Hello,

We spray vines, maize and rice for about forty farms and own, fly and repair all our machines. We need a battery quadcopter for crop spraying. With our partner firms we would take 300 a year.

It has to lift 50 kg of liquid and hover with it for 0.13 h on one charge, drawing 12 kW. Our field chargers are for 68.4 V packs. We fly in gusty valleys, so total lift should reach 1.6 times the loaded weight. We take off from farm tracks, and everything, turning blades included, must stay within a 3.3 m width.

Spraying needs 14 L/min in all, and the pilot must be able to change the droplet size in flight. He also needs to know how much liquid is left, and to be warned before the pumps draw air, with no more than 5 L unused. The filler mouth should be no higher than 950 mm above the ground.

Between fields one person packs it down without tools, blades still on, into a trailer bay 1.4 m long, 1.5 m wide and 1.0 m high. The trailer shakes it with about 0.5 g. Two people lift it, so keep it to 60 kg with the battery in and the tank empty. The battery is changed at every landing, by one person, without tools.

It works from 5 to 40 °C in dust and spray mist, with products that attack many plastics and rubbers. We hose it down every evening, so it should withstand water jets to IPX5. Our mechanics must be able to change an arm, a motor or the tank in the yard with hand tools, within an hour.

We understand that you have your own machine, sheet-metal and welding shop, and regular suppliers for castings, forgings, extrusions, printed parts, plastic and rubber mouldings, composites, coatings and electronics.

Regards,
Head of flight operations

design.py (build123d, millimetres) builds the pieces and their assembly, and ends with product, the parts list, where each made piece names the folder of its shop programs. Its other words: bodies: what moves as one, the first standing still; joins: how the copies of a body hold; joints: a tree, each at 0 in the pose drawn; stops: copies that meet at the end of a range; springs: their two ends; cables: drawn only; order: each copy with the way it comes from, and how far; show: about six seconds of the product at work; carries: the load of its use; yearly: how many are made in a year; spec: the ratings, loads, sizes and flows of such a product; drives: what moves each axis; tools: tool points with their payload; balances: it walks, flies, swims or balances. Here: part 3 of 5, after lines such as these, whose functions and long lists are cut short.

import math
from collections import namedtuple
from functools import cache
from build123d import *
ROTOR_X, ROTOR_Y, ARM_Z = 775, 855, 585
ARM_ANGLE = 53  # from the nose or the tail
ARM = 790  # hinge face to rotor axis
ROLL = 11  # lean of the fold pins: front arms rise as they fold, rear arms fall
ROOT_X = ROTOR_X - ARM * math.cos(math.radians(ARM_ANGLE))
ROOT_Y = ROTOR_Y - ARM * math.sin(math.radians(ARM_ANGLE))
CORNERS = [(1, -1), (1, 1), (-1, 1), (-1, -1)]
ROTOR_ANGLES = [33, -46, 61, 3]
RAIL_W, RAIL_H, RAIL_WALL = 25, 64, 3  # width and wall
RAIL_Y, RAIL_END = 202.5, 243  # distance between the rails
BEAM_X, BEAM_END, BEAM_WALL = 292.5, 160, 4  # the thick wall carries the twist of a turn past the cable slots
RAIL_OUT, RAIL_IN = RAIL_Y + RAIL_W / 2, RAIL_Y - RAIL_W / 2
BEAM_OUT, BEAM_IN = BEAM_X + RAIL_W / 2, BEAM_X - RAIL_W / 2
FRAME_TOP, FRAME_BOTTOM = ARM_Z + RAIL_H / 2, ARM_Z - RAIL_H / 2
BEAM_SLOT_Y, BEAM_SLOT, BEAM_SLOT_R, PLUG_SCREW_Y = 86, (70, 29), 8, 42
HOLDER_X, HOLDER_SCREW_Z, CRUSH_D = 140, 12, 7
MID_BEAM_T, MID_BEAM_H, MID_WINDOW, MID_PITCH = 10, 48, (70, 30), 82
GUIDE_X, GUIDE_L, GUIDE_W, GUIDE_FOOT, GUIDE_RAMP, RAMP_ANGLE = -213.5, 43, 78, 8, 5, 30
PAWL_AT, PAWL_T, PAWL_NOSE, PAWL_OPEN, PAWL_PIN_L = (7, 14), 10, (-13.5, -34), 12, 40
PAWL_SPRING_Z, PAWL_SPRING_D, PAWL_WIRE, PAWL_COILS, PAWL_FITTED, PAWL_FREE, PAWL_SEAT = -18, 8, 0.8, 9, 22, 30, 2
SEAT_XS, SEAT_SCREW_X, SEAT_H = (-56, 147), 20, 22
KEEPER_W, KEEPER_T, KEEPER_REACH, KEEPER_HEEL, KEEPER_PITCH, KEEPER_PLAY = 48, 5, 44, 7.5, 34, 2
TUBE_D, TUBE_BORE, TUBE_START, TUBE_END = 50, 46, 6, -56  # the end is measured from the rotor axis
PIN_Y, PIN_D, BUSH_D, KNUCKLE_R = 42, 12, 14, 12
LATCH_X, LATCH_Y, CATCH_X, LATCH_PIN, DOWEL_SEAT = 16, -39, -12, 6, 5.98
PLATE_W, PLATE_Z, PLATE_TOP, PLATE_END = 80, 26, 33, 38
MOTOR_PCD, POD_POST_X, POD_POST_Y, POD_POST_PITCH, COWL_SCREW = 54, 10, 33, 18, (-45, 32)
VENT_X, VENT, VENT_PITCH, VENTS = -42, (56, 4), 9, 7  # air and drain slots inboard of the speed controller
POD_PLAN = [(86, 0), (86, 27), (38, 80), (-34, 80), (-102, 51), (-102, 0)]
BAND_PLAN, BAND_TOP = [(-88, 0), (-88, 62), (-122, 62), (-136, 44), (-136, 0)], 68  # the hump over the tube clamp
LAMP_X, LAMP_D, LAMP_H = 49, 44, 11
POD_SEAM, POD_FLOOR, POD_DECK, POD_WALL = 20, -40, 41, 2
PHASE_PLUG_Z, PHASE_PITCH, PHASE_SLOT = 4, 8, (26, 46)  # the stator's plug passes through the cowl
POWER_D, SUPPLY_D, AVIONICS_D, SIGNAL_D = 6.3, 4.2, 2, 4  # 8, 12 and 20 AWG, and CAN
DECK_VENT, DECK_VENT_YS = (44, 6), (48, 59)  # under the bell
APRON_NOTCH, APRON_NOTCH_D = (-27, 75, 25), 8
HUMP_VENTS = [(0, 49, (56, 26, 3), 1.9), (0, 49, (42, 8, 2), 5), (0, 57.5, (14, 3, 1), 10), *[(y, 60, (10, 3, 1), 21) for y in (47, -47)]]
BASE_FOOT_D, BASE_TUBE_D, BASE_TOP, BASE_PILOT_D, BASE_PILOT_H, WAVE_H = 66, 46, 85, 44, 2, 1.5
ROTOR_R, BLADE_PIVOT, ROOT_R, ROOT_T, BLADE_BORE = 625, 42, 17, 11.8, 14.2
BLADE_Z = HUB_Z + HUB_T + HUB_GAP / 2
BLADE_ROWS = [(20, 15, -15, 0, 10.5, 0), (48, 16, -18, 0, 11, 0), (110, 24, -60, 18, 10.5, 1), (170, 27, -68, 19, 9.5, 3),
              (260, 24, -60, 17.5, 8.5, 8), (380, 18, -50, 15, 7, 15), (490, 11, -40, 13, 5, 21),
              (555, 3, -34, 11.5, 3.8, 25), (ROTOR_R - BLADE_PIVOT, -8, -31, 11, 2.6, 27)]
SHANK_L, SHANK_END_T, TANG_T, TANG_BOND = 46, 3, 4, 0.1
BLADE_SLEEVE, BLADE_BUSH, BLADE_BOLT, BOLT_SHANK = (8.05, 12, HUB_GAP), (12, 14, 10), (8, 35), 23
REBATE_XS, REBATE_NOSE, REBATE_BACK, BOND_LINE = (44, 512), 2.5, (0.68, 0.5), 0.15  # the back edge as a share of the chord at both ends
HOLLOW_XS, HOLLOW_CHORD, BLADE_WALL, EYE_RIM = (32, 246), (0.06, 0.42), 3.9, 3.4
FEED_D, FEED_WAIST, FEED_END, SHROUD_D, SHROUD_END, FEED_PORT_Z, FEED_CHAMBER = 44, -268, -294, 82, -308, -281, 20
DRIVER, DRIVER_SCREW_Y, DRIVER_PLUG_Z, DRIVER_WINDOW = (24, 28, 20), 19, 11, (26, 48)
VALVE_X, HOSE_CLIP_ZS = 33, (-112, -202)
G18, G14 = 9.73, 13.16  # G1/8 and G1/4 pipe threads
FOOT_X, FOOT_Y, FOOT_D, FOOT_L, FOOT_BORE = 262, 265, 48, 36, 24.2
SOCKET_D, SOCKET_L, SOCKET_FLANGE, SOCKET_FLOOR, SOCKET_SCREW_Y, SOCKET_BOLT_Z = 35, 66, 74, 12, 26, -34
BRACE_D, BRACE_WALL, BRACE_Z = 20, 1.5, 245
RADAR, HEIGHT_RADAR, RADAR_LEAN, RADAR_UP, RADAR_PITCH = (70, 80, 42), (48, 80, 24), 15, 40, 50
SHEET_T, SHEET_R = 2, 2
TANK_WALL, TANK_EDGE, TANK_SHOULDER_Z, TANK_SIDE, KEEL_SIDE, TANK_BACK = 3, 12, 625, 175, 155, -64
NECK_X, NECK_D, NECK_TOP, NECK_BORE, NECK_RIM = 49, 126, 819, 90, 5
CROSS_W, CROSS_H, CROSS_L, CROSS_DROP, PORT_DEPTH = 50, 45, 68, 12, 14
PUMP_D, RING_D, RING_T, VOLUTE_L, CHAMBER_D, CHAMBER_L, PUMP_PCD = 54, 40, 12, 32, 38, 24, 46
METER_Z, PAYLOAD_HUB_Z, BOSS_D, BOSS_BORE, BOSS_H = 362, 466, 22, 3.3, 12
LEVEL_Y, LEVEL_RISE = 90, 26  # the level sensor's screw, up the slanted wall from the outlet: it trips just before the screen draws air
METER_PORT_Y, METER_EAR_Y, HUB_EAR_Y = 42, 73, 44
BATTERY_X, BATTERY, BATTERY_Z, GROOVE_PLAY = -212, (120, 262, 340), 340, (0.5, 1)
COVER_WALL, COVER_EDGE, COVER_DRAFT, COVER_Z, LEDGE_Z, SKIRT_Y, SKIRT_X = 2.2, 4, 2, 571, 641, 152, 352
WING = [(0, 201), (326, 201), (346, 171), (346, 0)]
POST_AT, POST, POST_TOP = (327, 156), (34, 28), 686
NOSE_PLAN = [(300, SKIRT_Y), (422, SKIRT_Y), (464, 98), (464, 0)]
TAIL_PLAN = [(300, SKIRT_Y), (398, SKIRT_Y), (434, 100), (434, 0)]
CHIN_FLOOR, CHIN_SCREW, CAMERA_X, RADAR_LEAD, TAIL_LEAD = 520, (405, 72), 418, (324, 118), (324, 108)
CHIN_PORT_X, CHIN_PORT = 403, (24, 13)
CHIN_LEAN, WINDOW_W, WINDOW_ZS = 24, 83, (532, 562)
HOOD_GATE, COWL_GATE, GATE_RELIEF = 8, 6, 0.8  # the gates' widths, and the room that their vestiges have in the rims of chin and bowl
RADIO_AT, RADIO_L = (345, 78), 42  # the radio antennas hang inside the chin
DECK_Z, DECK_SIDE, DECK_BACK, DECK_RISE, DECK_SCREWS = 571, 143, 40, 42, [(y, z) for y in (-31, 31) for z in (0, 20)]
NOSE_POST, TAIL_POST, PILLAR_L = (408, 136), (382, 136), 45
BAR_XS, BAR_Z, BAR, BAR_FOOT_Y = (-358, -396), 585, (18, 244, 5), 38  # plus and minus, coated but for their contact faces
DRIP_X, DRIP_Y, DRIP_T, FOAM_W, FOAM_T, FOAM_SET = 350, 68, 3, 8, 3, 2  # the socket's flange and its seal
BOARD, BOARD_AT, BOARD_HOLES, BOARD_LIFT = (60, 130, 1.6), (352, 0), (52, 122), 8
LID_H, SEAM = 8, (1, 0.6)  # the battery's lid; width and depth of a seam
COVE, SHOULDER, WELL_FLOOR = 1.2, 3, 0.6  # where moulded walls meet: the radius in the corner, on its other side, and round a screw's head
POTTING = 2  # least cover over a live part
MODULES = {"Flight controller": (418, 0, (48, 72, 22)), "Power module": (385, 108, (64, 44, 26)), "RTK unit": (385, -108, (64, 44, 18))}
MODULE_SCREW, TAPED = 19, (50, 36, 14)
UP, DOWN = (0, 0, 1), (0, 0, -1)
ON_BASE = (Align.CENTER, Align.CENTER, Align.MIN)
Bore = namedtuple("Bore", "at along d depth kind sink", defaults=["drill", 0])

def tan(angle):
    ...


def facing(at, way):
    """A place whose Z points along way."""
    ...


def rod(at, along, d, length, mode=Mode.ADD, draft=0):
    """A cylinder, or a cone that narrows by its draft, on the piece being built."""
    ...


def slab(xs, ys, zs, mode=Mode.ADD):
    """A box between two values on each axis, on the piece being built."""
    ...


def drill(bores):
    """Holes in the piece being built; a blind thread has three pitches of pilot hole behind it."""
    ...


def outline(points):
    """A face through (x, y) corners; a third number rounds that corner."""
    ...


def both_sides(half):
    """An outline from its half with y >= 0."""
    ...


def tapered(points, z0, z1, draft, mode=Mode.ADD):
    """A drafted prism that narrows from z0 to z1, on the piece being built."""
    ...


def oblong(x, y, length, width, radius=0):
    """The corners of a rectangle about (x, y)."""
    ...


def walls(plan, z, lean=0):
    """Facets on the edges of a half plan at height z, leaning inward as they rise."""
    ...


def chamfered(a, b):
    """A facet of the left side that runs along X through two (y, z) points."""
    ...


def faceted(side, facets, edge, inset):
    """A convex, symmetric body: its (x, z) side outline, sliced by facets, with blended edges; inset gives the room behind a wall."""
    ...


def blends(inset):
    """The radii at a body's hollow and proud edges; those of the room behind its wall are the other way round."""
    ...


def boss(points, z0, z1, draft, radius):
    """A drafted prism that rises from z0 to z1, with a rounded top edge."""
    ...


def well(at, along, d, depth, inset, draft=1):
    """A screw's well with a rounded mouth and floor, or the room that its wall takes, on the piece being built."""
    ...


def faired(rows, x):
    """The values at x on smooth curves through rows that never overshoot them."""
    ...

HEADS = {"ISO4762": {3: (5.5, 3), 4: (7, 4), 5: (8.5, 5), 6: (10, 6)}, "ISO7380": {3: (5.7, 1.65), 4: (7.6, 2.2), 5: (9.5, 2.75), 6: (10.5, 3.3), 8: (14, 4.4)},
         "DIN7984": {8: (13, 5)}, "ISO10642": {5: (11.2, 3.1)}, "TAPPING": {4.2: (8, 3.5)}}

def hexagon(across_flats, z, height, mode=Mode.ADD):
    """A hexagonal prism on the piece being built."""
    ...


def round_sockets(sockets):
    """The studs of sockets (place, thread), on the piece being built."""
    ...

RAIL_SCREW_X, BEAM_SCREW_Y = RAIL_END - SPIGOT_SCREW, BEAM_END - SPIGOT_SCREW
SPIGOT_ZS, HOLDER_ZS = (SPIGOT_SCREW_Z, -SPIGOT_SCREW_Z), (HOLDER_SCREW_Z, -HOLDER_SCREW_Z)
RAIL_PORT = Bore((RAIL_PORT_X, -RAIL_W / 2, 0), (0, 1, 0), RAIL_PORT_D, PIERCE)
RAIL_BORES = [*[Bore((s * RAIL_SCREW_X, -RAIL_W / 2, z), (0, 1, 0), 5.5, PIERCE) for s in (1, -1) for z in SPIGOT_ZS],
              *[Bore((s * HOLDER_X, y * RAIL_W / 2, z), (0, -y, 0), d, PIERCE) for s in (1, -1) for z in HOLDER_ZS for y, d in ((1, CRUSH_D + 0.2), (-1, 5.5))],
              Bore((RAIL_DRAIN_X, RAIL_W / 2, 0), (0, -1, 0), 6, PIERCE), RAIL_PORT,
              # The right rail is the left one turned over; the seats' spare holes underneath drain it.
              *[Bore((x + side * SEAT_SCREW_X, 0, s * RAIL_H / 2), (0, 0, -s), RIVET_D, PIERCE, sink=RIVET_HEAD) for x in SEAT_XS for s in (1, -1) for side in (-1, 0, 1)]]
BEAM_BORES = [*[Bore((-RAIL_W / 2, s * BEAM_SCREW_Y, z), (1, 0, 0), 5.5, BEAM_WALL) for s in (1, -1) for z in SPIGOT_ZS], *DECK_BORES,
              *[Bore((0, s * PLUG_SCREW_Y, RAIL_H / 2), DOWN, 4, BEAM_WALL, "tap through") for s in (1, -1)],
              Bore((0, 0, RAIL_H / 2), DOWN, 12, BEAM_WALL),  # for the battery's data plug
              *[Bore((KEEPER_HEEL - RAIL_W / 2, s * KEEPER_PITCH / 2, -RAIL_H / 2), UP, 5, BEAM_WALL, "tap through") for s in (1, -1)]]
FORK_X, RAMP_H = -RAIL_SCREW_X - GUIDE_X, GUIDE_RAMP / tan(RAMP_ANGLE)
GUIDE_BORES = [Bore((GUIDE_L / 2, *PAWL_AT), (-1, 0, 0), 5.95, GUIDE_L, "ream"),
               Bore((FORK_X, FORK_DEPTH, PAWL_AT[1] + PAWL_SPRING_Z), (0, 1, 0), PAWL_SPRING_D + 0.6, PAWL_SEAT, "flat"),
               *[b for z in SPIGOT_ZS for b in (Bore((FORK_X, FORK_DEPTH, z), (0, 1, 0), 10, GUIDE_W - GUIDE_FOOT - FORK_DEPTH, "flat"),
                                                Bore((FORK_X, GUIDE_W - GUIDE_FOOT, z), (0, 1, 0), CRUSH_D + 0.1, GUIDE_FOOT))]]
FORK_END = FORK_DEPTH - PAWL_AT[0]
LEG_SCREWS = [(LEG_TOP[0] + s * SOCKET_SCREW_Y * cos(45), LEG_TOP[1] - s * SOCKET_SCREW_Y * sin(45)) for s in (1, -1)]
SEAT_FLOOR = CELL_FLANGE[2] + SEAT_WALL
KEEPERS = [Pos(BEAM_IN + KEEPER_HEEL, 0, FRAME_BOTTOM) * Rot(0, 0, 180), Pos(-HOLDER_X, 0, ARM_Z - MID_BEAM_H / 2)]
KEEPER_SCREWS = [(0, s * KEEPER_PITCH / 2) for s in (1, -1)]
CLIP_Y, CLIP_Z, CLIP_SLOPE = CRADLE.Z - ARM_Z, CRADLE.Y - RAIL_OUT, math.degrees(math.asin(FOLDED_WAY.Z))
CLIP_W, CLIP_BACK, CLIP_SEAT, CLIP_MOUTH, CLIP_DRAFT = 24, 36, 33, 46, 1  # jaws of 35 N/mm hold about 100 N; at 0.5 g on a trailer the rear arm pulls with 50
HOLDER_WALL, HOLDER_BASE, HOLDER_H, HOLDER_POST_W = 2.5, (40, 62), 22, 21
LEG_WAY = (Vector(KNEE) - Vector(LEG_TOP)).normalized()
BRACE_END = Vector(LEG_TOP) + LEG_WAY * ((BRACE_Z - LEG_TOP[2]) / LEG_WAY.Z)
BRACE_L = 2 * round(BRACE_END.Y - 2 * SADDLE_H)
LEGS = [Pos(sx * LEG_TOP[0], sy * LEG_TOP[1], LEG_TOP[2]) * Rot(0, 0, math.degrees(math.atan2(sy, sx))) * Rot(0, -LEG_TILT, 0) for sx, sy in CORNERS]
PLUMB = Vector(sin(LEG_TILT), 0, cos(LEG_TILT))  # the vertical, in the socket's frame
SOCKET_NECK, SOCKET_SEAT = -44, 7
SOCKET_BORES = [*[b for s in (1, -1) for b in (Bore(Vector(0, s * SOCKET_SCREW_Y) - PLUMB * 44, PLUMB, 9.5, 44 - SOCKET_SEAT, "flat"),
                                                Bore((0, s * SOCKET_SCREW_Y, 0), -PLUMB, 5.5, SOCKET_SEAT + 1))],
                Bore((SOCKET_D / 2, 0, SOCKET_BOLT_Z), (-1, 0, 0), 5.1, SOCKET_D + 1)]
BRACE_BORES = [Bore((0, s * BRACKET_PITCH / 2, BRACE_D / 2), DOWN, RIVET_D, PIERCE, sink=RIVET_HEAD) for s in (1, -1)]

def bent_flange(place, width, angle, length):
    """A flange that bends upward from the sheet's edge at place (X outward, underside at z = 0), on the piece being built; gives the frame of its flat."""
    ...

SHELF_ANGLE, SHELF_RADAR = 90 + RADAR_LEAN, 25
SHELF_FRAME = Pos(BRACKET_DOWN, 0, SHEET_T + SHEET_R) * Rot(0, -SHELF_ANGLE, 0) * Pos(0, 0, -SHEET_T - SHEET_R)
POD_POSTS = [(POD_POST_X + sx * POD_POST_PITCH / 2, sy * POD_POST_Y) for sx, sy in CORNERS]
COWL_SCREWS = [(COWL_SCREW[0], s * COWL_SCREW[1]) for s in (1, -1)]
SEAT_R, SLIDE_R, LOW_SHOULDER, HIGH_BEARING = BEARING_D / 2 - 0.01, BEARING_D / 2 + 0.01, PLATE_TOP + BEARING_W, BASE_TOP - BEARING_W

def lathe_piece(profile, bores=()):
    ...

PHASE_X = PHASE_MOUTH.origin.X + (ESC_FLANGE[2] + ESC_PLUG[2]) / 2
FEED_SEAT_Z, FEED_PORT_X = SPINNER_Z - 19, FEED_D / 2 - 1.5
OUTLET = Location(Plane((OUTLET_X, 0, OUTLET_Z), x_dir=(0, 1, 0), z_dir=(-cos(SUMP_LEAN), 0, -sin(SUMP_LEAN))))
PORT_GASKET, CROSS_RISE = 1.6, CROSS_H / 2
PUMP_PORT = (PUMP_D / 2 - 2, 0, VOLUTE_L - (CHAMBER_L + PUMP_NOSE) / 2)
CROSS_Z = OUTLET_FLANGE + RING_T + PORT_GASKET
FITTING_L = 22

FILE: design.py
@cache
def make_hose_fitting():
    return lathe_piece([(4, -6), (G14 / 2, -6), (G14 / 2, 0), (9, 0), (9, FITTING_L - 3), (7.5, FITTING_L - 3), (7.5, FITTING_L), (6, FITTING_L), (6, 6), (4, 6)])


# Units on the tank's rear wall: Z points away from it, Y up.
METER_L, METER_AXIS, WALL_EAR = 100, 10, 3


def wall_ears(pitch):
    """A mounting flange with two screw holes, on the piece being built."""
    extrude(outline(oblong(0, 0, 2 * pitch + 14, 16, 7)), amount=WALL_EAR)
    drill(Bore((s * pitch, 0, 0), UP, 4.5, WALL_EAR) for s in (1, -1))


@cache
def make_flow_meter():
    with BuildPart() as meter:
        wall_ears(METER_EAR_Y)
        slab((-METER_PORT_Y, METER_PORT_Y), (-6, 6), (0, 20))
        for x in (METER_PORT_Y, -METER_PORT_Y):
            rod((x, 0, 0), UP, 48, 22)
            rod((x, 0, 22), UP, 40, 4, draft=20)
            rod((x, -METER_L / 2, METER_AXIS), (0, 1, 0), 17, METER_L)
            rod((x, -METER_L / 2, METER_AXIS), (0, 1, 0), 8, METER_L, Mode.SUBTRACT)
            rod((x, -METER_L / 2, METER_AXIS), (0, 1, 0), 12, 14, Mode.SUBTRACT)
    return meter.part


PAYLOAD_HUB, HUB_SOCKET_Z = (60, 44, 32), 18
# No plug fits a socket of another kind: two M12 above for the atomisers, and below an M8 on the left for 12 V and CAN, and an M20 on the right for the supply.
HUB_SOCKETS = [(facing((s * PAYLOAD_HUB[0] / 2, y, HUB_SOCKET_Z), (s, 0, 0)), d) for s, y, d in ((-1, 13.5, 12), (1, 13.5, 12), (-1, -9.5, 8), (1, -9.5, 20))]


@cache
def make_payload_hub():
    with BuildPart() as hub:
        wall_ears(HUB_EAR_Y)
        extrude(outline(oblong(0, 0, *PAYLOAD_HUB[:2], 2)), amount=PAYLOAD_HUB[2])
        fillet(hub.edges().group_by(Axis.Z)[-1], 1.5)
        round_sockets(HUB_SOCKETS)
    return hub.part


@cache
def make_level_sensor():
    with BuildPart() as sensor:
        extrude(outline(oblong(0, 14, 22, 46, 8)), amount=WALL_EAR)
        rod((0, 25, -BOSS_H), UP, 26, BOSS_H + 10)
        rod((0, 0, 0), UP, 4.5, WALL_EAR, Mode.SUBTRACT)
    return sensor.part


# ======== Covers, both drawn pointing to +X

PILLAR_TOP = DECK_Z + SHEET_T + PILLAR_L
Cover = namedtuple("Cover", "plan wing_x crown crown_y notch pillar posts pad")
HOOD = Cover(NOSE_PLAN, 222, [(226, 560), (226, 634), (276, 689), (352, 689, 220), (436, 660, 60), (459, 638), (459, 560)], 111,
             [(150, 170), (208, 170), (268, 55, 20), (268, 0)], NOSE_POST, True, (277, 318, 668))
TAIL = Cover(TAIL_PLAN, 243, [(250, 560), (250, 673), (340, 673, 200), (408, 652, 50), (429, 634), (429, 560)], 116,
             [(150, 136), (276, 136, 2), (276, 62, 6), (344, 62, 2), (344, 0)], TAIL_POST, False, (284, 312, 660))


def cover_wells(cover):
    """Screw wells: x, y, the height that they stand on, screw size."""
    return [(x, hand * y, z, d) for (x, y), z, d in ((LEG_SCREWS[0], FRAME_TOP, 5), (cover.pillar, PILLAR_TOP, 4)) for hand in (1, -1)]


def cover_body(cover, inset=0):
    """The outside of hood or tail cover down to its parting, or the room under it."""
    low, nose = COVER_Z - 20, cover.plan[-1][0]
    skirt = faceted([(310, low), (310, LEDGE_Z - 2), (350, LEDGE_Z - 2), (nose + 10, LEDGE_Z - 14), (nose + 10, low)],
                    [*walls(cover.plan, COVER_Z, COVER_DRAFT), chamfered((SKIRT_Y, LEDGE_Z - 18), (SKIRT_Y - 28, LEDGE_Z - 3))], COVER_EDGE, inset)
    wing = faceted([(cover.wing_x - 2, low), (cover.wing_x + 1, LEDGE_Z + 2), (360, LEDGE_Z + 2), (360, low)],
                   [*walls(WING, FRAME_TOP, COVER_DRAFT + 1), chamfered((201, LEDGE_Z - 6), (180, LEDGE_Z + 2))], COVER_EDGE, inset)
    crown = faceted(cover.crown, [*walls([(nose - 32, 130), (nose - 4, 92)], COVER_Z, COVER_DRAFT),
                                  chamfered((cover.crown_y + 10, LEDGE_Z - 10), (cover.crown_y, 689))], COVER_EDGE, inset)
    parting, (hollow, proud) = Plane.XY.offset(COVER_Z - bool(inset)), blends(inset)
    with BuildPart() as body:
        add(skirt.split(parting))
        for bulge, radius in ((wing, hollow + 0.5), (crown, hollow)):
            add(bulge.split(parting))
            fillet(body.edges(Select.NEW), radius)
        start, end, top = cover.pad
        add(boss(oblong((start + end) / 2, 0, end - start - 2 * inset, 2 * (cover.crown_y + 12 - inset), 5), LEDGE_Z - 10, top - inset, 4, COVE))
        fillet(body.edges(Select.NEW), hollow)
        for hand in (1, -1) if cover.posts else ():
            x, y = POST_AT
            add(boss(oblong(x, hand * y, POST[0] - 2 * inset, POST[1] - 2 * inset, 10 - inset), LEDGE_Z - 10, POST_TOP - inset, 1.5, proud))
            fillet(body.edges(Select.NEW), hollow)
        with BuildSketch(Plane.XY.offset(POST_TOP + 14)) as notch:
            add(outline(both_sides(cover.notch)))
            offset(amount=inset + 3, kind=Kind.INTERSECTION)
        extrude(notch.sketch, amount=COVER_Z - POST_TOP - 16, taper=COVER_DRAFT, mode=Mode.SUBTRACT)
        fillet(body.edges(Select.NEW).filter_by(lambda edge: edge.center().Z > COVER_Z + 1), proud)
        for x, y, z, d in cover_wells(cover):
            well((x, y, LEDGE_Z + 4), DOWN, 2 * d + 2, LEDGE_Z + 4 - z - COVER_WALL, inset)
    return body.part


def over_frame():
    """The room of the frame under a cover's wings."""
    return extrude(Plane.XZ * outline([(150, COVER_Z - 2), (SKIRT_X + 8, COVER_Z - 2), (SKIRT_X, FRAME_TOP, 4), (150, FRAME_TOP)]), amount=250, both=True, mode=Mode.PRIVATE)


def over_flange():
    """The walls of the battery's notch stand on the seal of the socket's flange."""
    with BuildPart() as room:
        tapered(oblong((BEAM_IN + DRIP_X) / 2, 0, DRIP_X - BEAM_IN + 2, 2 * DRIP_Y + 2), FRAME_TOP - 1, FRAME_TOP + DRIP_T + FOAM_SET, 4)
    return room.part


def cover_shell(cover):
    with BuildPart() as shell:
        add(cover_body(cover))
        add(cover_body(cover, COVER_WALL), mode=Mode.SUBTRACT)
        add(over_frame(), mode=Mode.SUBTRACT)
        for x, y, z, d in cover_wells(cover):
            rod((x, y, z - 1), UP, d + 0.5, COVER_WALL + 2, Mode.SUBTRACT)
    return shell.part


@cache
def make_hood():
    return cover_shell(HOOD)


@cache
def make_tail_cover():
    with BuildPart() as cover:
        add(cover_shell(TAIL))
        add(over_flange(), mode=Mode.SUBTRACT)
    return cover.part


@cache
def chin_body(inset=0):
    high = COVER_Z + 20
    with BuildPart() as body:
        add(faceted([(BEAM_OUT + 1, high), (BEAM_OUT + 4, CHIN_FLOOR), (480, CHIN_FLOOR), (480, high)], walls(NOSE_PLAN, COVER_Z, -CHIN_LEAN), COVER_EDGE + 2, inset))
        for hand in (1, -1):
            well((CHIN_SCREW[0], hand * CHIN_SCREW[1], CHIN_FLOOR - 1), UP, 11, DECK_Z - CHIN_FLOOR + 1 - COVER_WALL, inset)
        split(bisect_by=Plane.XY.offset(COVER_Z + 2 * bool(inset)), keep=Keep.BOTTOM)
    return body.part


def gate_relief(x, z, gate):
    """A shallow notch in the rim of the piece being built, under the gate of the piece that lies on it."""
    tapered(oblong(x, 0, 10, gate + 4), z, z - GATE_RELIEF, 30, Mode.SUBTRACT)


def chin_window():
    """The camera looks straight out through the leaning wall."""
    low, high = WINDOW_ZS
    sides = [(WINDOW_W / 2 - (high - low) * tan(1), low), (WINDOW_W / 2, high)]
    return extrude(Plane.YZ.offset(CAMERA_X) * outline([*sides, *[(-y, z) for y, z in reversed(sides)]]), amount=NOSE_PLAN[-1][0] - CAMERA_X, mode=Mode.PRIVATE)


@cache
def make_chin():
    with BuildPart() as chin:
        add(chin_body())
        add(chin_body(COVER_WALL), mode=Mode.SUBTRACT)
        add(chin_window(), mode=Mode.SUBTRACT)
        gate_relief(NOSE_PLAN[-1][0], COVER_Z, HOOD_GATE)
        for hand in (1, -1):
            tapered(oblong(CHIN_PORT_X, hand * (SKIRT_Y - 4), CHIN_PORT[0], 16), COVER_Z, COVER_Z - CHIN_PORT[1], 2, Mode.SUBTRACT)
            drill([Bore((CHIN_SCREW[0], hand * CHIN_SCREW[1], DECK_Z), DOWN, 4.5, COVER_WALL + 1),
                   Bore((RADAR_LEAD[0], hand * RADAR_LEAD[1], CHIN_FLOOR), UP, 12, COVER_WALL + 1)])
    return chin.part


# ======== Pod shells

COLLAR_X, BOWL_RIM = BAND_PLAN[-1][0] - 6, POD_SEAM - 0.2


def u_shape(radius, top):
    """A trough about the tube's axis, drafted up to the height top."""
    with BuildSketch() as trough:
        Circle(radius)
        add(outline([(-radius, 0), (radius, 0), (radius + top * tan(3), top), (-radius - top * tan(3), top)]))
    return trough.sketch


@cache
def bowl_body(inset=0):
    high = POD_SEAM + 20
    tub = faceted([(-140, high), (-140, POD_FLOOR), (100, POD_FLOOR), (100, high)],
                  [*walls(POD_PLAN, POD_SEAM, -3), *walls(POD_PLAN[:5], -6, -24)], 4, inset)
    band = faceted([(-150, high), (-150, POD_FLOOR + 3), (-80, POD_FLOOR + 3), (-80, high)],
                   [*walls(BAND_PLAN, POD_SEAM, -2), *walls(BAND_PLAN[1:4], -2, -28)], 4, inset)
    over_rim, (hollow, proud) = Plane.XY.offset(POD_SEAM + 5), blends(inset)
    with BuildPart() as body:
        add(tub.split(over_rim, Keep.BOTTOM))
        add(band.split(over_rim, Keep.BOTTOM))
        fillet(body.edges(Select.NEW), hollow)
        rod((LAMP_X, 0, POD_FLOOR + 14), DOWN, LAMP_D + 5 - 2 * inset, LAMP_H + 14 - inset, draft=10)
        fillet(body.edges(Select.NEW), hollow)
        fillet(body.edges().group_by(Axis.Z)[0], proud)
        if not inset:
            extrude(Plane.YZ.offset(COLLAR_X) * u_shape(TUBE_D / 2 + 4, over_rim.origin.Z), amount=14)
            fillet(body.edges(Select.NEW), hollow)
        split(bisect_by=Plane.XY.offset(BOWL_RIM + bool(inset)), keep=Keep.BOTTOM)
    return body.part


BOWL_BORES = [*[Bore((x, y, POD_FLOOR), UP, 5.5, POD_WALL) for x, y in POD_POSTS], Bore((POD_POST_X + VALVE_X, 0, POD_FLOOR - LAMP_H), UP, 10, POD_WALL)]


@cache
def make_pod_bowl():
    with BuildPart() as bowl:
        add(bowl_body())
        add(bowl_body(POD_WALL), mode=Mode.SUBTRACT)
        extrude(Plane.YZ.offset(COLLAR_X - 1) * u_shape(TUBE_D / 2 + 1, POD_SEAM + 2), amount=20, mode=Mode.SUBTRACT)
        gate_relief(POD_PLAN[0][0], BOWL_RIM, COWL_GATE)
        drill(BOWL_BORES)
        with BuildSketch(Plane.XY.offset(POD_FLOOR)):
            with Locations((VENT_X, 0)), GridLocations(0, VENT_PITCH, 1, VENTS):
                SlotOverall(*VENT)
            with Locations((POD_POST_X, 0)):  # for the atomiser's driver; under a front rotor it lets air out
                RectangleRounded(*DRIVER_WINDOW, 3)
        extrude(amount=POD_WALL, mode=Mode.SUBTRACT)
    return bowl.part


@cache
def cowl_body(inset=0):
    low = POD_SEAM - 20
    apron = faceted([(-140, low), (-140, POD_DECK), (100, POD_DECK), (100, low)], walls(POD_PLAN, POD_SEAM, 18), 4, inset)
    hump = faceted([(-150, low), (-150, BAND_TOP), (-80, BAND_TOP), (-80, low)], [*walls(BAND_PLAN, POD_SEAM, 2), *walls(BAND_PLAN[1:4], 48, 28)], 4, inset)
    under_rim = Plane.XY.offset(POD_SEAM - 5)
    with BuildPart() as body:
        add(apron.split(under_rim))
        add(hump.split(under_rim))
        fillet(body.edges(Select.NEW), blends(inset)[0])
        for x, y in COWL_SCREWS:
            well((x, y, POD_DECK + 1), DOWN, 9.5, POD_DECK + 1 - PLATE_TOP - POD_WALL, inset, 2)
        x, y, z = APRON_NOTCH
        for hand in (1, -1):
            with BuildPart(mode=Mode.SUBTRACT) as notch:
                rod((x, hand * y, z - inset), UP, APRON_NOTCH_D + 2 * inset, POD_DECK + 1 - z + inset, draft=-2)
                fillet(notch.edges().group_by(Axis.Z)[0], blends(inset)[0])
            if inset:
                fillet(body.edges(Select.NEW), COVE)
        split(bisect_by=Plane.XY.offset(POD_SEAM - bool(inset)), keep=Keep.TOP)
    return body.part


def cowl_vent(reach=1):
    """The openings in the hump's inner end, from so far outside."""
    with BuildPart() as vent:
        for y, z, size, depth in HUMP_VENTS:
            floor = Plane((BAND_PLAN[-1][0] + depth, y, z), x_dir=(0, 1, 0), z_dir=(-1, 0, 0))
            extrude(floor * outline(oblong(0, 0, *size)), amount=depth + reach, taper=-1)
    return vent.part


@cache
def make_pod_cowl():
    with BuildPart() as cowl:
        add(cowl_body())
        add(cowl_body(POD_WALL), mode=Mode.SUBTRACT)
        rod((COLLAR_X, 0, 0), (1, 0, 0), TUBE_D + 2, 20, Mode.SUBTRACT)
        rod((0, 0, POD_DECK - POD_WALL - 1), UP, BASE_FOOT_D + 1, POD_WALL + 2, Mode.SUBTRACT)
        extrude(Plane.XY.offset(POD_DECK + 1) * outline(oblong(PHASE_X - 3, 0, *PHASE_SLOT, 5)), amount=-POD_WALL - 2, mode=Mode.SUBTRACT)
        with BuildSketch(Plane.XY.offset(POD_DECK)):  # the motor's air goes on over the speed controller
            with Locations(*[(0, s * y) for y in DECK_VENT_YS for s in (1, -1)]):
                SlotOverall(*DECK_VENT)
        extrude(amount=-POD_WALL, mode=Mode.SUBTRACT)
        drill(Bore((x, y, PLATE_TOP - 1), UP, 4.5, POD_WALL + 2) for x, y in COWL_SCREWS)
        add(cowl_vent(), mode=Mode.SUBTRACT)
    return cowl.part


# ======== Blades

# It is too thick to mould sound in one shot, so it is a closed shell: a cover is bonded into its underside, and a metal tang between the two makes the eye solid
BLADE_STATIONS = [BLADE_ROWS[0][0] + (BLADE_ROWS[-1][0] - BLADE_ROWS[0][0]) * k / 40 for k in range(41)]
TRAILING_LAND = 1.2


def aerofoil(x):
    """Control points (y, mean z, half thickness) of the cambered section at x, from the leading edge back."""
    lead, trail, pitch, thick, rise = faired(BLADE_ROWS, x)
    chord = lead - trail
    poles = [(0, 0, 0), (0.002, 0, 0.57 * thick), (0.2, 0.05, 0.84 * thick), (0.5, 0.05, 0.08 * thick), (1, 0, TRAILING_LAND / 2)]
    return [(lead - s * chord, rise + (lead - s * chord) * tan(pitch) + camber * chord * min(pitch / 8, 1), half) for s, camber, half in poles]


def blade_root():
    """Eye and shank, drafted from the middle; the shank runs out into the blade."""
    with BuildPart() as root:
        for way in (1, -1):
            with BuildSketch() as eye:
                Circle(ROOT_R)
                Rectangle(SHANK_L, 2 * ROOT_R, align=(Align.MIN, Align.CENTER))
                split(bisect_by=Plane.YZ.offset(0.3 - ROOT_R))  # a flat for the gate
            extrude(eye.sketch, amount=ROOT_T / 2, dir=(0, 0, way), taper=1)
        side = outline(both_sides([(-ROOT_R - 1, ROOT_T), (-ROOT_R + 20, ROOT_T), (SHANK_L + 1, SHANK_END_T / 2)]))
        extrude(Plane.XZ * side, amount=2 * ROOT_R, both=True, mode=Mode.INTERSECT)
    return root.part


@cache
def blade_wing():
    sections = []
    for x in BLADE_STATIONS:
        back, face = ([(x, y, z + way * half) for y, z, half in aerofoil(x)] for way in (1, -1))
        sections.append(Wire([Edge.make_bezier(*back), Edge.make_line(back[-1], face[-1]), Edge.make_bezier(*face[::-1])]))
    return Solid.make_loft(sections)


def along_camber(x, front, back, top, bottom, flare=0):
    """A section at x that follows the camber line, between two shares of the chord and two heights above that line."""
    line, shares = Edge.make_bezier(*[(x, y, z) for y, z, _ in aerofoil(x)]), [k / 4 for k in range(5)]
    upper, lower = ([line @ (front + (back - front) * s) + Vector(0, wider * (1 - 2 * s), rise) for s in shares] for wider, rise in ((0, top), (flare, bottom)))
    return Wire([Edge.make_spline(upper, parameters=shares), Edge.make_line(upper[-1], lower[-1]),
                 Edge.make_spline(lower[::-1], parameters=shares), Edge.make_line(lower[0], upper[0])])


def spanwise(ends, count):
    """Places along the blade, closer where it twists out of the shank: how far along, x, chord and thickness."""
    for k in range(count + 1):
        far = k / count * (0.3 + 0.7 * k / count)
        x = ends[0] + (ends[1] - ends[0]) * far
        lead, trail, _, thick, _ = faired(BLADE_ROWS, x)
        yield far, x, lead - trail, thick


@cache
def blade_rebate(gap=0):
    """The room of the cover: the lower half of the root, and a drafted rebate up to the camber line."""
    start, end = (x - gap for x in REBATE_XS)
    with BuildPart() as rebate:
        slab((-ROOT_R - 1, start), (-ROOT_R - 1, ROOT_R + 1), (-ROOT_T, 0))
        add(Solid.make_loft([along_camber(x, (REBATE_NOSE + gap) / chord, REBATE_BACK[0] + (REBATE_BACK[1] - REBATE_BACK[0]) * far - gap / chord, -gap, -8, 0.5)
                             for far, x, chord, _ in spanwise((start, end), 40)]))
    return rebate.part


def tang_flat(gap=0):
    """The tang's outline, or that of its pocket."""
    r = ROOT_R - EYE_RIM - TANG_BOND + gap
    with BuildSketch() as flat:
        Circle(r)
        Rectangle(HOLLOW_XS[0] + 1 - TANG_BOND + gap, 2 * r, align=(Align.MIN, Align.CENTER))
    return flat.sketch


TANG_BORES = [Bore((0, 0, TANG_T / 2), DOWN, BLADE_BUSH[1], TANG_T, "ream")]


@cache
def make_blade_tang():
    """It carries the blade's pull to the bush."""
    with BuildPart() as tang:
        extrude(tang_flat(), amount=TANG_T / 2, both=True)
        drill(TANG_BORES)
    return tang.part


@cache
def blade_hollow():
    with BuildPart() as hollow:
        extrude(tang_flat(TANG_BOND), amount=TANG_T / 2 + TANG_BOND, both=True)
        rod((0, 0, -ROOT_T), UP, BLADE_BORE, 2 * ROOT_T, Mode.SUBTRACT)
        add(Solid.make_loft([along_camber(x, REBATE_NOSE / chord + HOLLOW_CHORD[0], HOLLOW_CHORD[1], thick / 2 - BLADE_WALL, BLADE_WALL - thick / 2)
                             for _, x, chord, thick in spanwise(HOLLOW_XS, 40)]))
    return hollow.part


@cache
def whole_blade():
    with BuildPart() as whole:
        add(blade_wing())
        add(blade_root())
        rod((0, 0, -ROOT_T), UP, BLADE_BORE, 2 * ROOT_T, Mode.SUBTRACT)
    return whole.part


@cache
def make_blade_ccw():
    with BuildPart() as blade:
        add(whole_blade())
        add(blade_rebate(), mode=Mode.SUBTRACT)
        add(blade_hollow(), mode=Mode.SUBTRACT)
    return blade.part


@cache
def make_blade_cover_ccw():
    with BuildPart() as cover:
        add(whole_blade())
        add(blade_rebate(BOND_LINE), mode=Mode.INTERSECT)
        add(blade_hollow(), mode=Mode.SUBTRACT)
    return cover.part


@cache
def make_blade_cw():
    return mirror(make_blade_ccw(), Plane.XZ)


@cache
def make_blade_cover_cw():
    return mirror(make_blade_cover_ccw(), Plane.XZ)


# ======== Decks and electrics

DECK_REAR, DECK_TOP = BEAM_OUT + SHEET_T + SHEET_R, DECK_Z + SHEET_T
FLANGE_L = DECK_RISE - SHEET_T - SHEET_R
# where each flange leaves the deck, and its width
DECK_FLANGES = [(Pos(DECK_REAR, 0, 0) * Rot(0, 0, 180), 2 * DECK_BACK), *[(Pos(DECK_REAR + 22, s * DECK_SIDE, 0) * Rot(0, 0, 90 * s), 40) for s in (1, -1)]]
BOARD_POSTS = [(BOARD_AT[0] + sx * BOARD_HOLES[0] / 2, BOARD_AT[1] + sy * BOARD_HOLES[1] / 2) for sx, sy in CORNERS]
MODULE_SCREWS = [(x + s * MODULE_SCREW, y) for x, y, size in MODULES.values() for s in (1, -1)]
BAR_FEET = [(x, s * BAR_FOOT_Y) for x in BAR_XS for s in (1, -1)]
CAMERA_SCREWS, CAMERA_LEAD, VIDEO_LEAD = [(CAMERA_X, s * 42) for s in (1, -1)], (387, -26), (387, -42)
GROMMETS, GROMMET_D = [CAMERA_LEAD, VIDEO_LEAD, *[(RADAR_LEAD[0], s * RADAR_LEAD[1]) for s in (1, -1)]], 10
NOSE_HOLES = [*[(*p, 3.4) for p in BOARD_POSTS + MODULE_SCREWS + CAMERA_SCREWS], *[(*p, GROMMET_D) for p in GROMMETS],
              *[(x, s * y, d) for (x, y), d in ((NOSE_POST, 4.5), (CHIN_SCREW, 5.4), (RADIO_AT, 6.5)) for s in (1, -1)]]
TAIL_HOLES = [*[(-x, y, 3.4) for x, y in BAR_FEET], *[(TAIL_POST[0], s * TAIL_POST[1], 4.5) for s in (1, -1)], (*TAIL_LEAD, GROMMET_D)]


def deck_plate(plan, holes):
    (side_end, _), (nose, nose_y) = plan[1:3]
    with BuildSketch() as plate:
        add(outline(both_sides([(DECK_REAR, DECK_SIDE), (side_end - 2, DECK_SIDE, 5), (nose - 6, nose_y - 3, 5)])))
        for x, y, d in holes:
            with Locations((x, y)):
                Circle(d / 2, mode=Mode.SUBTRACT)
    return plate.sketch


def deck(plan, holes):
    with BuildPart() as tray:
        extrude(deck_plate(plan, holes), amount=SHEET_T)
        for place, width in DECK_FLANGES:
            bent_flange(place, width, 90, FLANGE_L)
        drill(Bore((BEAM_OUT, y, ARM_Z + z - DECK_Z), (1, 0, 0), 4.5, SHEET_T) for y, z in DECK_SCREWS)
    return tray.part


@cache
def make_nose_deck():
    return deck(NOSE_PLAN, NOSE_HOLES)


@cache
def make_tail_deck():
    return deck(TAIL_PLAN, TAIL_HOLES)


@cache
def make_hub_board():
    with BuildPart() as board:
        with BuildSketch():
            RectangleRounded(*BOARD[:2], 3)
            with GridLocations(*BOARD_HOLES, 2, 2):
                Circle(1.6, mode=Mode.SUBTRACT)
        extrude(amount=BOARD[2])
    return board.part


MODULE_BORES = [Bore((s * MODULE_SCREW, 0, 0), UP, 3, 6, "tap") for s in (1, -1)]
MODULE_SIZES = {**{name: size for name, (x, y, size) in MODULES.items()}, "Weighing module": TAPED, "Receiver": TAPED}
# The sockets of each module: the way that they face, and their place on that face
AFT, LEFT, RIGHT = (-1, 0, 0), (0, 1, 0), (0, -1, 0)

MODULE_SOCKETS = {
    "Power module": {"battery 0": (AFT, -7, 14), "battery 1": (AFT, 1, 14), "avionics": (AFT, -15, 10),
                     "payload 0": (RIGHT, 12, 14), "payload 1": (RIGHT, 20, 14), "board": (RIGHT, -16, 14), "data": (RIGHT, -5, 19)},
    "Weighing module": {"left 0": (AFT, 2, 7), "left 1": (AFT, -5, 7), "right 0": (UP, -8, -8), "right 1": (UP, 8, -8), "board": (RIGHT, 0, 7)},
    "RTK unit": {"left": (AFT, 4, 9), "right": (AFT, -14, 9), "board": (LEFT, -16, 11)},
    "Receiver": {"left": (UP, -17, 8), "right": (AFT, 12, 7), "video": (LEFT, 2, 7), "controller": (LEFT, 18, 7)},
    "Flight controller": {"controller": (UP, -10, 0), "rotors": (UP, -10, 24), "receiver": (RIGHT, 0, 13)}}


def module_socket(name, key):
    (length, width, height), (way, u, v) = MODULE_SIZES[name], MODULE_SOCKETS[name][key]
    return facing({UP: (u, v, height), AFT: (-length / 2, u, v), LEFT: (u, width / 2, v), RIGHT: (u, -width / 2, v)}[way], way)


@cache
def make_module(name):
    size = MODULE_SIZES[name]
    with BuildPart() as module:
        extrude(outline(oblong(0, 0, *size[:2], 3)), amount=size[2])
        chamfer(module.edges().group_by(Axis.Z)[-1], 1.5)
        with Locations(*[module_socket(name, key) for key in MODULE_SOCKETS[name]]):
            Cylinder(3.25, 2.5, align=ON_BASE)
            Cylinder(2.3, 2.5, align=ON_BASE, mode=Mode.SUBTRACT)
        drill(MODULE_BORES if name in MODULES else [])
    return module.part


CAMERA = (30, 96, 34)
CAMERA_BORES = [Bore((0, y, 0), DOWN, 3, 6, "tap") for x, y in CAMERA_SCREWS]


@cache
def make_camera():
    with BuildPart() as camera:
        extrude(outline(oblong(0, 0, *CAMERA[:2], 5)), amount=-CAMERA[2])
        for y, d in ((0, 22), (-27, 18), (27, 18)):  # the lens and two lamps
            rod((CAMERA[0] / 2, y, -CAMERA[2] / 2 - 2), (1, 0, 0), d, 14, draft=4)
        drill(CAMERA_BORES)
    return camera.part


ANTENNA_L = 38


@cache
def make_antenna():
    return lathe_piece([(0, 0), (8, 0, 1), (8, -ANTENNA_L + 6), (4, -ANTENNA_L + 6), (4, -ANTENNA_L), (0, -ANTENNA_L)])


RADIO_STUD = 7


@cache
def make_radio_antenna():
    return lathe_piece([(0, RADIO_STUD), (3, RADIO_STUD), (3, 0), (5.5, 0), (5.5, -3), (4, -3), (4, -RADIO_L, 3), (0, -RADIO_L)])


@cache
def make_thin_nut():
    with BuildPart() as nut:
        hexagon(10, 0, 3)
        rod((0, 0, 0), UP, 6, 3, Mode.SUBTRACT)
    return nut.part


# The battery and its socket are drawn where they stand along X.
PLUG_X, PLUG, PLUG_TOP, BLADE_YS = -310, (56, 104), FRAME_TOP + 24, (-24, -12, 0, 12, 24)
PLUG_GAP, PLUG_DEPTH, FUNNEL, NOTCH_PLAY, PILOT_SHORT = 1.5, 14, 1.5, 2.2, 4
DATA_SOCKET = (facing((-BEAM_X, 0, FRAME_TOP), DOWN), 8)
BAR_TOP = BAR_Z + BAR[2]
TERMINAL_BORES = [Bore((x, 0, BAR_TOP), UP, 6, 11, "tap") for x in BAR_XS]
LUG_YS = [(58, 80, 102), (69, 91, 113)]  # on each bar: to the rear arm, the front arm and the nose (spray system on the left, avionics on the right)
BAR_TAPS = [s * y for ys in LUG_YS for y in ys for s in (1, -1)]
BAR_BORES = [Bore((0, y, BAR[2]), DOWN, 5, BAR[2], "tap through") for y in BAR_TAPS]


GUIDE_NOSE = RAIL_IN - GUIDE_W


def battery_groove():
    """The groove in each side: its end stands on the guide, and narrows like the guide's ramps."""
    side, floor, drop = GUIDE_L / 2 + GROOVE_PLAY[0], GUIDE_NOSE - GROOVE_PLAY[1], RAMP_H + 0.5
    with BuildPart() as groove:
        end = [(side, BATTERY_Z), (side, FRAME_TOP - drop), (GUIDE_L / 2 - GUIDE_RAMP + 0.2, FRAME_TOP)]
        extrude(Plane.XZ * outline([*end, *[(-x, z) for x, z in reversed(end)]]), amount=-BATTERY[1])
        section = outline([(floor, BATTERY_Z), (floor, FRAME_TOP - drop - 1), (GUIDE_NOSE + GUIDE_RAMP - 0.2, FRAME_TOP), (BATTERY[1], FRAME_TOP), (BATTERY[1], BATTERY_Z)])
        extrude(Plane.YZ * section, amount=side, both=True, mode=Mode.INTERSECT)
    return groove.part


@cache
def make_battery():
    """Its contacts lie deep in slots that face down, and float by 1 behind the funnels."""
    (length, width, height), x = BATTERY, BATTERY_X
    top = BATTERY_Z + height
    with BuildPart() as battery:
        extrude(Plane.XY.offset(BATTERY_Z) * outline(oblong(x, 0, length, width, 6)), amount=height)
        chamfer(battery.edges().group_by(Axis.Z)[-1], 3)
        with BuildSketch(Plane.XY.offset(top - LID_H)):
            with Locations((x, 0)):
                Rectangle(length, width)
                RectangleRounded(length - 2 * SEAM[1], width - 2 * SEAM[1], 6 - SEAM[1], mode=Mode.SUBTRACT)
        extrude(amount=SEAM[0], mode=Mode.SUBTRACT)
        for s in (1, -1):
            with Locations(Pos(GUIDE_X, 0, 0) * Rot(0, 0, 90 - 90 * s)):
                add(battery_groove(), mode=Mode.SUBTRACT)
        nose_z = ARM_Z + PAWL_AT[1] + PAWL_NOSE[1]
        slab((-RAIL_SCREW_X - 7, -RAIL_SCREW_X + 7), (GUIDE_NOSE + PAWL_AT[0] + PAWL_NOSE[0] - 1.5, width / 2), (nose_z - NOTCH_PLAY, nose_z + 28), Mode.SUBTRACT)  # for the catch
        extrude(Plane.XZ * outline([(x - 30, top - 1), (x + 24, top - 1), (x + 8, top + 26, 4), (x - 12, top + 26, 4)]), amount=108, both=True)  # the handle
        extrude(Plane.YZ.offset(x - 44) * outline(oblong(0, top - 4, 160, 36, 8)), amount=68, mode=Mode.SUBTRACT)
        slab((x + 26, x + 50), (-50, 50), (top, top + 3))  # switch and charge lamps
        rod((x + 38, -30, top + 3), UP, 14, 1.5)
        slab((PLUG_X - PLUG[0] / 2, x - length / 2), (-PLUG[1] / 2, PLUG[1] / 2), (PLUG_TOP + PLUG_GAP, PLUG_TOP + 22))
        mouth = PLUG_TOP + PLUG_GAP
        for y in BLADE_YS:
            slab((PLUG_X - 15, PLUG_X + 15), (y - 1.05, y + 1.05), (mouth, mouth + PLUG_DEPTH + 2), Mode.SUBTRACT)
            tapered(oblong(PLUG_X, y, 30 + 2 * FUNNEL, 2.1 + 2 * FUNNEL), mouth, mouth + FUNNEL / tan(RAMP_ANGLE), RAMP_ANGLE, Mode.SUBTRACT)
    return battery.part


@cache
def make_battery_socket():
    """Its blades stand on a flat deck that holds no water, and are dead without the battery. The short middle one carries CAN and the pilot contact: it mates last
    and parts first, and without it the battery's switch stays open. The flange closes the tail cover's notch, and sheds water forward, over the beam."""
    with BuildPart() as socket:
        extrude(Plane.XY.offset(FRAME_TOP) * outline(oblong(PLUG_X, 0, *PLUG, 5)), amount=PLUG_TOP - FRAME_TOP)
        slab((-DRIP_X, -BEAM_IN), (-DRIP_Y, DRIP_Y), (FRAME_TOP, FRAME_TOP + DRIP_T))
        slab((BAR_XS[1] - 10, -BEAM_OUT - 6), (-20, 20), (BAR_TOP, BAR_TOP + 16))
        slab((PLUG_X - PLUG[0] / 2, -BEAM_OUT - 6), (-20, 20), (BAR_TOP, FRAME_TOP))
        for y in BLADE_YS:
            tip = PLUG_TOP + PLUG_GAP + PLUG_DEPTH - PILOT_SHORT * (y == 0)
            blade_section = outline([(y - 1, PLUG_TOP), (y - 1, tip - 2), (y - 0.3, tip), (y + 0.3, tip), (y + 1, tip - 2), (y + 1, PLUG_TOP)])
            extrude(Plane.YZ.offset(PLUG_X) * blade_section, amount=14, both=True)
        round_sockets([DATA_SOCKET])
        for s in (1, -1):
            drill([Bore((-BEAM_X, s * PLUG_SCREW_Y, PLUG_TOP), DOWN, 9, PLUG_TOP - FRAME_TOP - 4), Bore((-BEAM_X, s * PLUG_SCREW_Y, FRAME_TOP), UP, 4.5, 4)])
        drill(TERMINAL_BORES)
    return socket.part


GASKET_X, GASKET_Y = 0.5 - DRIP_X, DRIP_Y - 0.5
GASKET_PLAN = both_sides([(GASKET_X, GASKET_Y, 2), (-BEAM_IN, GASKET_Y), (-BEAM_IN, GASKET_Y - FOAM_W), (GASKET_X + FOAM_W, GASKET_Y - FOAM_W, 2)])


@cache
def make_socket_gasket():
    with BuildPart() as gasket:
        extrude(outline(GASKET_PLAN), amount=FOAM_T)
    return gasket.part


def bar_flat():
    with BuildSketch() as flat:
        RectangleRounded(*BAR[:2], 3)
        Circle(3.3, mode=Mode.SUBTRACT)
        with Locations((0, BAR_FOOT_Y), (0, -BAR_FOOT_Y)):
            Circle(2, mode=Mode.SUBTRACT)
    return flat.sketch


@cache
def make_bus_bar():
    with BuildPart() as bar:
        extrude(bar_flat(), amount=BAR[2])
        drill(BAR_BORES)
    return bar.part


INSERT_L = 5


@cache
def make_bar_insulator():
    length = BAR_Z - DECK_TOP
    with BuildPart() as insulator:
        hexagon(12, 0, length)
        drill([Bore((0, 0, 0), UP, 3, INSERT_L), Bore((0, 0, length), DOWN, 3, INSERT_L)])
    return insulator.part


LUG_T, LUG_L, LUG_D, LUG_AXIS, SHRINK = 1, 20, 8.4, 4.3, (11.5, 27)  # DIN 46234 ring terminals and their sleeves
SEALED_LUGS = {"Fuse holder": (11, 46), "Avionics fuse": (8, 36), "Avionics lug": (7, 22)}  # diameter and end of the barrel


def tongue():
    """The ring of a terminal, on the piece being built."""
    extrude(outline([(-5, -5, 4.5), (11, -5), (11, 5), (-5, 5, 4.5)]), amount=LUG_T)
    rod((0, 0, 0), UP, 5.3, LUG_T, Mode.SUBTRACT)


@cache
def make_sealed_lug(name):
    d, end = SEALED_LUGS[name]
    with BuildPart() as lug:
        tongue()
        rod((10, 0, LUG_AXIS), (1, 0, 0), d, end - 10)
    return lug.part


@cache
def make_lug(lead):
    with BuildPart() as lug:
        tongue()
        rod((7, 0, LUG_AXIS), (1, 0, 0), LUG_D, LUG_L - 7)
        rod((8, 0, LUG_AXIS), (1, 0, 0), lead + 0.2, LUG_L, Mode.SUBTRACT)
    return lug.part


@cache
def make_lug_sleeve():
    (start, end), barrel, lead = SHRINK, LUG_D / 2 - 0.02, POWER_D / 2 + 0.1
    return lathe_piece([(barrel, start), (barrel + 0.7, start), (barrel + 0.7, LUG_L + 0.5), (lead + 0.7, LUG_L + 2.5), (lead + 0.7, end), (lead, end), (lead, LUG_L + 2), (barrel, LUG_L)])


def bar_leads(pole):
    """What leaves a bar: y, the diameter of the barrel and that of its lead."""
    (rear, front, nose), sleeve = LUG_YS[pole], LUG_D + 1.4
    return [*[(s * y, sleeve, POWER_D) for y in (rear, front) for s in (1, -1)], (nose, (SEALED_LUGS["Fuse holder"][0], sleeve)[pole], SUPPLY_D),
            (-nose, SEALED_LUGS[("Avionics fuse", "Avionics lug")[pole]][0], AVIONICS_D)]


@cache
def make_bar_potting(pole):
    """Cast round a bar in a split mould once its leads are on. It seals every tongue, screw and spare hole, and runs on to the lugs' sleeves; it peels off for repair."""
    (width, length, thick), back, front = BAR, -BAR[0] / 2 - POTTING, SHRINK[0] + POTTING
    end, field, axis = length / 2 + POTTING, LUG_YS[0][0] - 8, thick + LUG_AXIS
    head, nut = HEADS["ISO7380"][5], HEADS["ISO7380"][6]
    low, top, waist = -nut[1] - POTTING, axis + LUG_D / 2 + POTTING + 0.5, thick + HEADS["ISO7380"][3][1] + POTTING
    half = [(7, low), (10, -POTTING), (end, -POTTING, 2), (end, top, 3), (field, top, 3), (field - 3, waist)]
    with BuildPart() as potting:
        extrude(Plane.YZ.offset(back) * outline([*half, *[(-y, *rest) for y, *rest in reversed(half)]]), amount=front - back)
        extrude(outline(oblong(0, 0, width, length, 3)), amount=thick, mode=Mode.SUBTRACT)
        slab((BAR_XS[1] - BAR_XS[pole] - 10, front), (-20, 20), (thick, top), Mode.SUBTRACT)
        rod((0, 0, 0), DOWN, *nut, Mode.SUBTRACT)
        for s in (1, -1):
            rod((0, s * BAR_FOOT_Y, thick), UP, *HEADS["ISO7380"][3], Mode.SUBTRACT)
            with BuildSketch():
                with Locations((0, s * BAR_FOOT_Y)):
                    RegularPolygon(6, 6, major_radius=False)
            extrude(amount=low, mode=Mode.SUBTRACT)
        for y, barrel, _ in bar_leads(pole):
            slab((-5, 11), (y - 5, y + 5), (thick, thick + LUG_T), Mode.SUBTRACT)
            rod((0, y, thick), UP, head[0], LUG_T + head[1], Mode.SUBTRACT)
            rod((7, y, axis), (1, 0, 0), barrel, front, Mode.SUBTRACT)
        for y, _, d in bar_leads(1) if pole == 0 else ():  # the return leads pass over the plus bar
            rod((back, y, axis), (1, 0, 0), d + 0.2, front - back, Mode.SUBTRACT)
    return potting.part


# ======== Where everything stands

FLIP, ABOUT = Rot(180, 0, 0), Rot(0, 0, 180)
HOME = Location()
ARMS = [Pos(sx * ROOT_X, sy * ROOT_Y, ARM_Z) * Rot(0, 0, sy * (90 - sx * (90 - ARM_ANGLE))) for sx, sy in CORNERS]
HINGES = [arm * Rot(roll, 0, 0) for arm, roll in zip(ARMS, (180 - ROLL, ROLL, 180 + ROLL, -ROLL))]
UPRIGHT = [FLIP if sx != sy else HOME for sx, sy in CORNERS]
PINS = [hinge * Pos(0, PIN_Y) * upright for hinge, upright in zip(HINGES, UPRIGHT)]
HOOKS = [hinge * Pos(LATCH_X, LATCH_Y) for hinge in HINGES]
PODS = [arm * Pos(ARM, 0, 0) for arm in ARMS]
ROTORS = [Pos(pod.position) * Rot(0, 0, angle) for pod, angle in zip(PODS, ROTOR_ANGLES)]
BLADES = [rotor * half * Pos(BLADE_PIVOT, 0, BLADE_Z) for rotor in ROTORS for half in (HOME, ABOUT)]
ATOMISERS = [pod * Pos(POD_POST_X, 0, 0) for pod in PODS[2:]]
VALVES = [atomiser * Location(Plane((FEED_PORT_X, 0, FEED_PORT_Z), x_dir=UP, z_dir=(1, 0, 0))) for atomiser in ATOMISERS]
BLOCKS = [Pos(arm.position) * Rot(0, 0 if sx > 0 else 180, 0) for arm, (sx, sy) in zip(ARMS, CORNERS)]
RAILS = [Pos(0, RAIL_Y, ARM_Z), Pos(0, -RAIL_Y, ARM_Z) * FLIP]
ENDS = [HOME, ABOUT]
BEAMS = [end * Pos(BEAM_X, 0, ARM_Z) for end in ENDS]
GUIDES = [rail * Pos(GUIDE_X, -RAIL_W / 2 - GUIDE_W, 0) for rail in RAILS]
PAWL = GUIDES[0] * Location(Plane((FORK_X, *PAWL_AT), x_dir=(0, 1, 0), z_dir=(1, 0, 0)))
SEATS = [Pos(x, s * RAIL_Y, FRAME_TOP) for x in SEAT_XS for s in (1, -1)]
HOLDERS = [Location(Plane((-sx * HOLDER_X, sy * RAIL_OUT, ARM_Z), x_dir=(-sx * sy, 0, 0), z_dir=(0, sy, 0))) for sx, sy in CORNERS]
CLIPS = [holder * Pos(0, CLIP_Y, CLIP_Z) * Rot(0, 0, sy * CLIP_SLOPE) for holder, (sx, sy) in zip(HOLDERS, CORNERS)]
SKIDS = [Pos(0, FOOT_Y, 0), ABOUT * Pos(0, FOOT_Y, 0)]
SADDLES = [Location(Plane((sx * BRACE_END.X, sy * BRACE_L / 2, BRACE_Z), x_dir=(-sx * LEG_WAY.X, 0, -LEG_WAY.Z), z_dir=(0, sy, 0))) for sx, sy in CORNERS]
BRACES = [end * Pos(BRACE_END.X, 0, BRACE_Z) * Rot(0, 90 - RADAR_LEAN, 0) for end in ENDS]
BRACKETS = [brace * Pos(0, 0, BRACE_D / 2 + SHEET_T) * FLIP for brace in BRACES]
RADARS = [*[bracket * Pos(-RADAR_UP, 0, 0) * FLIP for bracket in BRACKETS], BRACKETS[0] * SHELF_FRAME * Pos(SHELF_RADAR, 0, 0) * Rot(0, 180, 0)]
NECK = Pos(NECK_X, 0, NECK_TOP)
CROSS = OUTLET * Pos(0, 0, CROSS_Z)
PUMP_PORTS = [CROSS * Location(Plane((s * CROSS_L / 2, CROSS_DROP, CROSS_RISE), x_dir=(0, -1, 0), z_dir=(s, 0, 0))) for s in (1, -1)]
PUMPS = [port * Pos(0, 0, PORT_GASKET + RING_T) for port in PUMP_PORTS]
FITTINGS = [pump * facing(PUMP_PORT, (1, 0, 0)) for pump in PUMPS]
METER, PAYLOAD = (Location(Plane((TANK_BACK - BOSS_H, 0, z), x_dir=(0, -1, 0), z_dir=(-1, 0, 0))) for z in (METER_Z, PAYLOAD_HUB_Z))
LEVEL = OUTLET * Pos(LEVEL_Y, -LEVEL_RISE, BOSS_H) * Rot(0, 0, 180)
WALL_EARS = [*[unit * Pos(s * y, 0, 0) for unit, y in ((METER, METER_EAR_Y), (PAYLOAD, HUB_EAR_Y)) for s in (1, -1)], LEVEL]
BOARD_Z = DECK_TOP + BOARD_LIFT
PILLARS = [end * Pos(x, s * y, DECK_TOP) for end, (x, y) in zip(ENDS, (NOSE_POST, TAIL_POST)) for s in (1, -1)]
WELLS = [(end * Pos(x, y, z + COVER_WALL), d) for end, cover in zip(ENDS, (HOOD, TAIL)) for x, y, z, d in cover_wells(cover)]
LUGS = [Pos(x, s * y, BAR_TOP) for x, ys in zip(BAR_XS, LUG_YS) for y in ys[:2] for s in (1, -1)]
FUSE, RETURN_LUG, AVIONICS_FUSE, AVIONICS_LUG = (Pos(x, s * ys[2], BAR_TOP) for s in (1, -1) for x, ys in zip(BAR_XS, LUG_YS))
DRIVERS = [atomiser * Pos(0, 0, POD_FLOOR) for atomiser in ATOMISERS]
WEIGHER, RECEIVER = (Pos(x, y, DECK_TOP + size[2]) for x, y, size in (MODULES["Power module"], MODULES["RTK unit"]))


def each(frames, *local):
    return [frame * place for frame in frames for place in local]


def entering(bore, lift=0):
    """The place of a screw that goes into a hole, its head that far above the mouth."""
    return facing(bore.at, -Vector(bore.along)) * Pos(0, 0, lift)


def below(x, y, z):
    """The place of a screw that is driven upward."""
    return Pos(x, y, z) * FLIP


RAIL_SCREWS = each(RAILS, *map(entering, RAIL_BORES[:2]))
GUIDE_SCREWS = each(GUIDES, *[entering(bore) for bore in GUIDE_BORES[3::2]])
# rivet nuts, by the piece that they are set in
RIVET_NUTS = {**{f"Side rail-{n + 1}": each(SEATS[n::2], Pos(SEAT_SCREW_X, 0, 0), Pos(-SEAT_SCREW_X, 0, 0)) for n in range(2)},
              **{f"Brace-{n + 1}": each([brace], *map(entering, BRACE_BORES)) for n, brace in enumerate(BRACES)}}
BEARINGS = each(PODS, Pos(0, 0, PLATE_TOP), Pos(0, 0, HIGH_BEARING))
places = {
    "Side rail": RAILS, "Cross beam": BEAMS, "Corner left": BLOCKS[1:3], "Corner right": BLOCKS[::3],
    "Beam screw": each(BEAMS, *map(entering, BEAM_BORES[:4])), "Rail screw": RAIL_SCREWS, "Rivet nut": [nut for nuts in RIVET_NUTS.values() for nut in nuts],
    "Port grommet": each(RAILS, entering(RAIL_PORT, -RAIL_WALL)), "Slot trim": each(BEAMS, *[Pos(RAIL_W / 2 - BEAM_WALL, s * BEAM_SLOT_Y, 0) * Rot(0, 90, 90) for s in (1, -1)]),
    "Middle beam": [Location(Plane((-HOLDER_X - MID_BEAM_T / 2, 0, ARM_Z), x_dir=(0, 1, 0), z_dir=(1, 0, 0)))],
    "Battery guide": GUIDES, "Guide screw": GUIDE_SCREWS, "Guide sleeve": each(GUIDE_SCREWS, FLIP), "Battery catch": [PAWL],
    "Catch pivot": [PAWL * Pos(0, 0, -FORK_X - PAWL_PIN_L / 2)], "Catch spring": [PAWL * facing((FORK_END + PAWL_SEAT, PAWL_SPRING_Z, 0), (-1, 0, 0))],
    "Tank keeper": KEEPERS, "Keeper screw": each(KEEPERS, *[below(x, y, -KEEPER_T) for x, y in KEEPER_SCREWS]),
    "Load cell": SEATS, "Tank seat": SEATS, "Seat screw": each(SEATS, *[Pos(s * SEAT_SCREW_X, 0, SEAT_FLOOR) for s in (1, -1)]),
    "Arm holder": HOLDERS, "Arm clip": CLIPS, "Clip screw": each(CLIPS, Pos(0, 0, -CLIP_SEAT)), "Clip nut": each(CLIPS, below(0, 0, -CLIP_BACK - HOLDER_WALL)),
    "Crush sleeve": each(HOLDERS, *[below(0, y, 0) for y in HOLDER_ZS]),
    "Holder screw": each(HOLDERS, *[Pos(0, y, HOLDER_WALL) for y in HOLDER_ZS]), "Holder nut": each(HOLDERS[2:], *[below(0, y, -RAIL_W) for y in HOLDER_ZS]),
    # landing gear
    "Skid": SKIDS, "Foot": [Pos(sx * FOOT_X, sy * FOOT_Y, FOOT_D / 2) * Rot(0, 90, 0) for sx, sy in CORNERS],
    "Leg socket": LEGS, "Leg bolt": each(LEGS, entering(SOCKET_BORES[-1])), "Leg nut": each(LEGS, facing((-SOCKET_D / 2, 0, SOCKET_BOLT_Z), (-1, 0, 0))),
    "Socket screw": each(LEGS, *[facing(Vector(0, s * SOCKET_SCREW_Y) - PLUMB * SOCKET_SEAT, -PLUMB) for s in (1, -1)]),
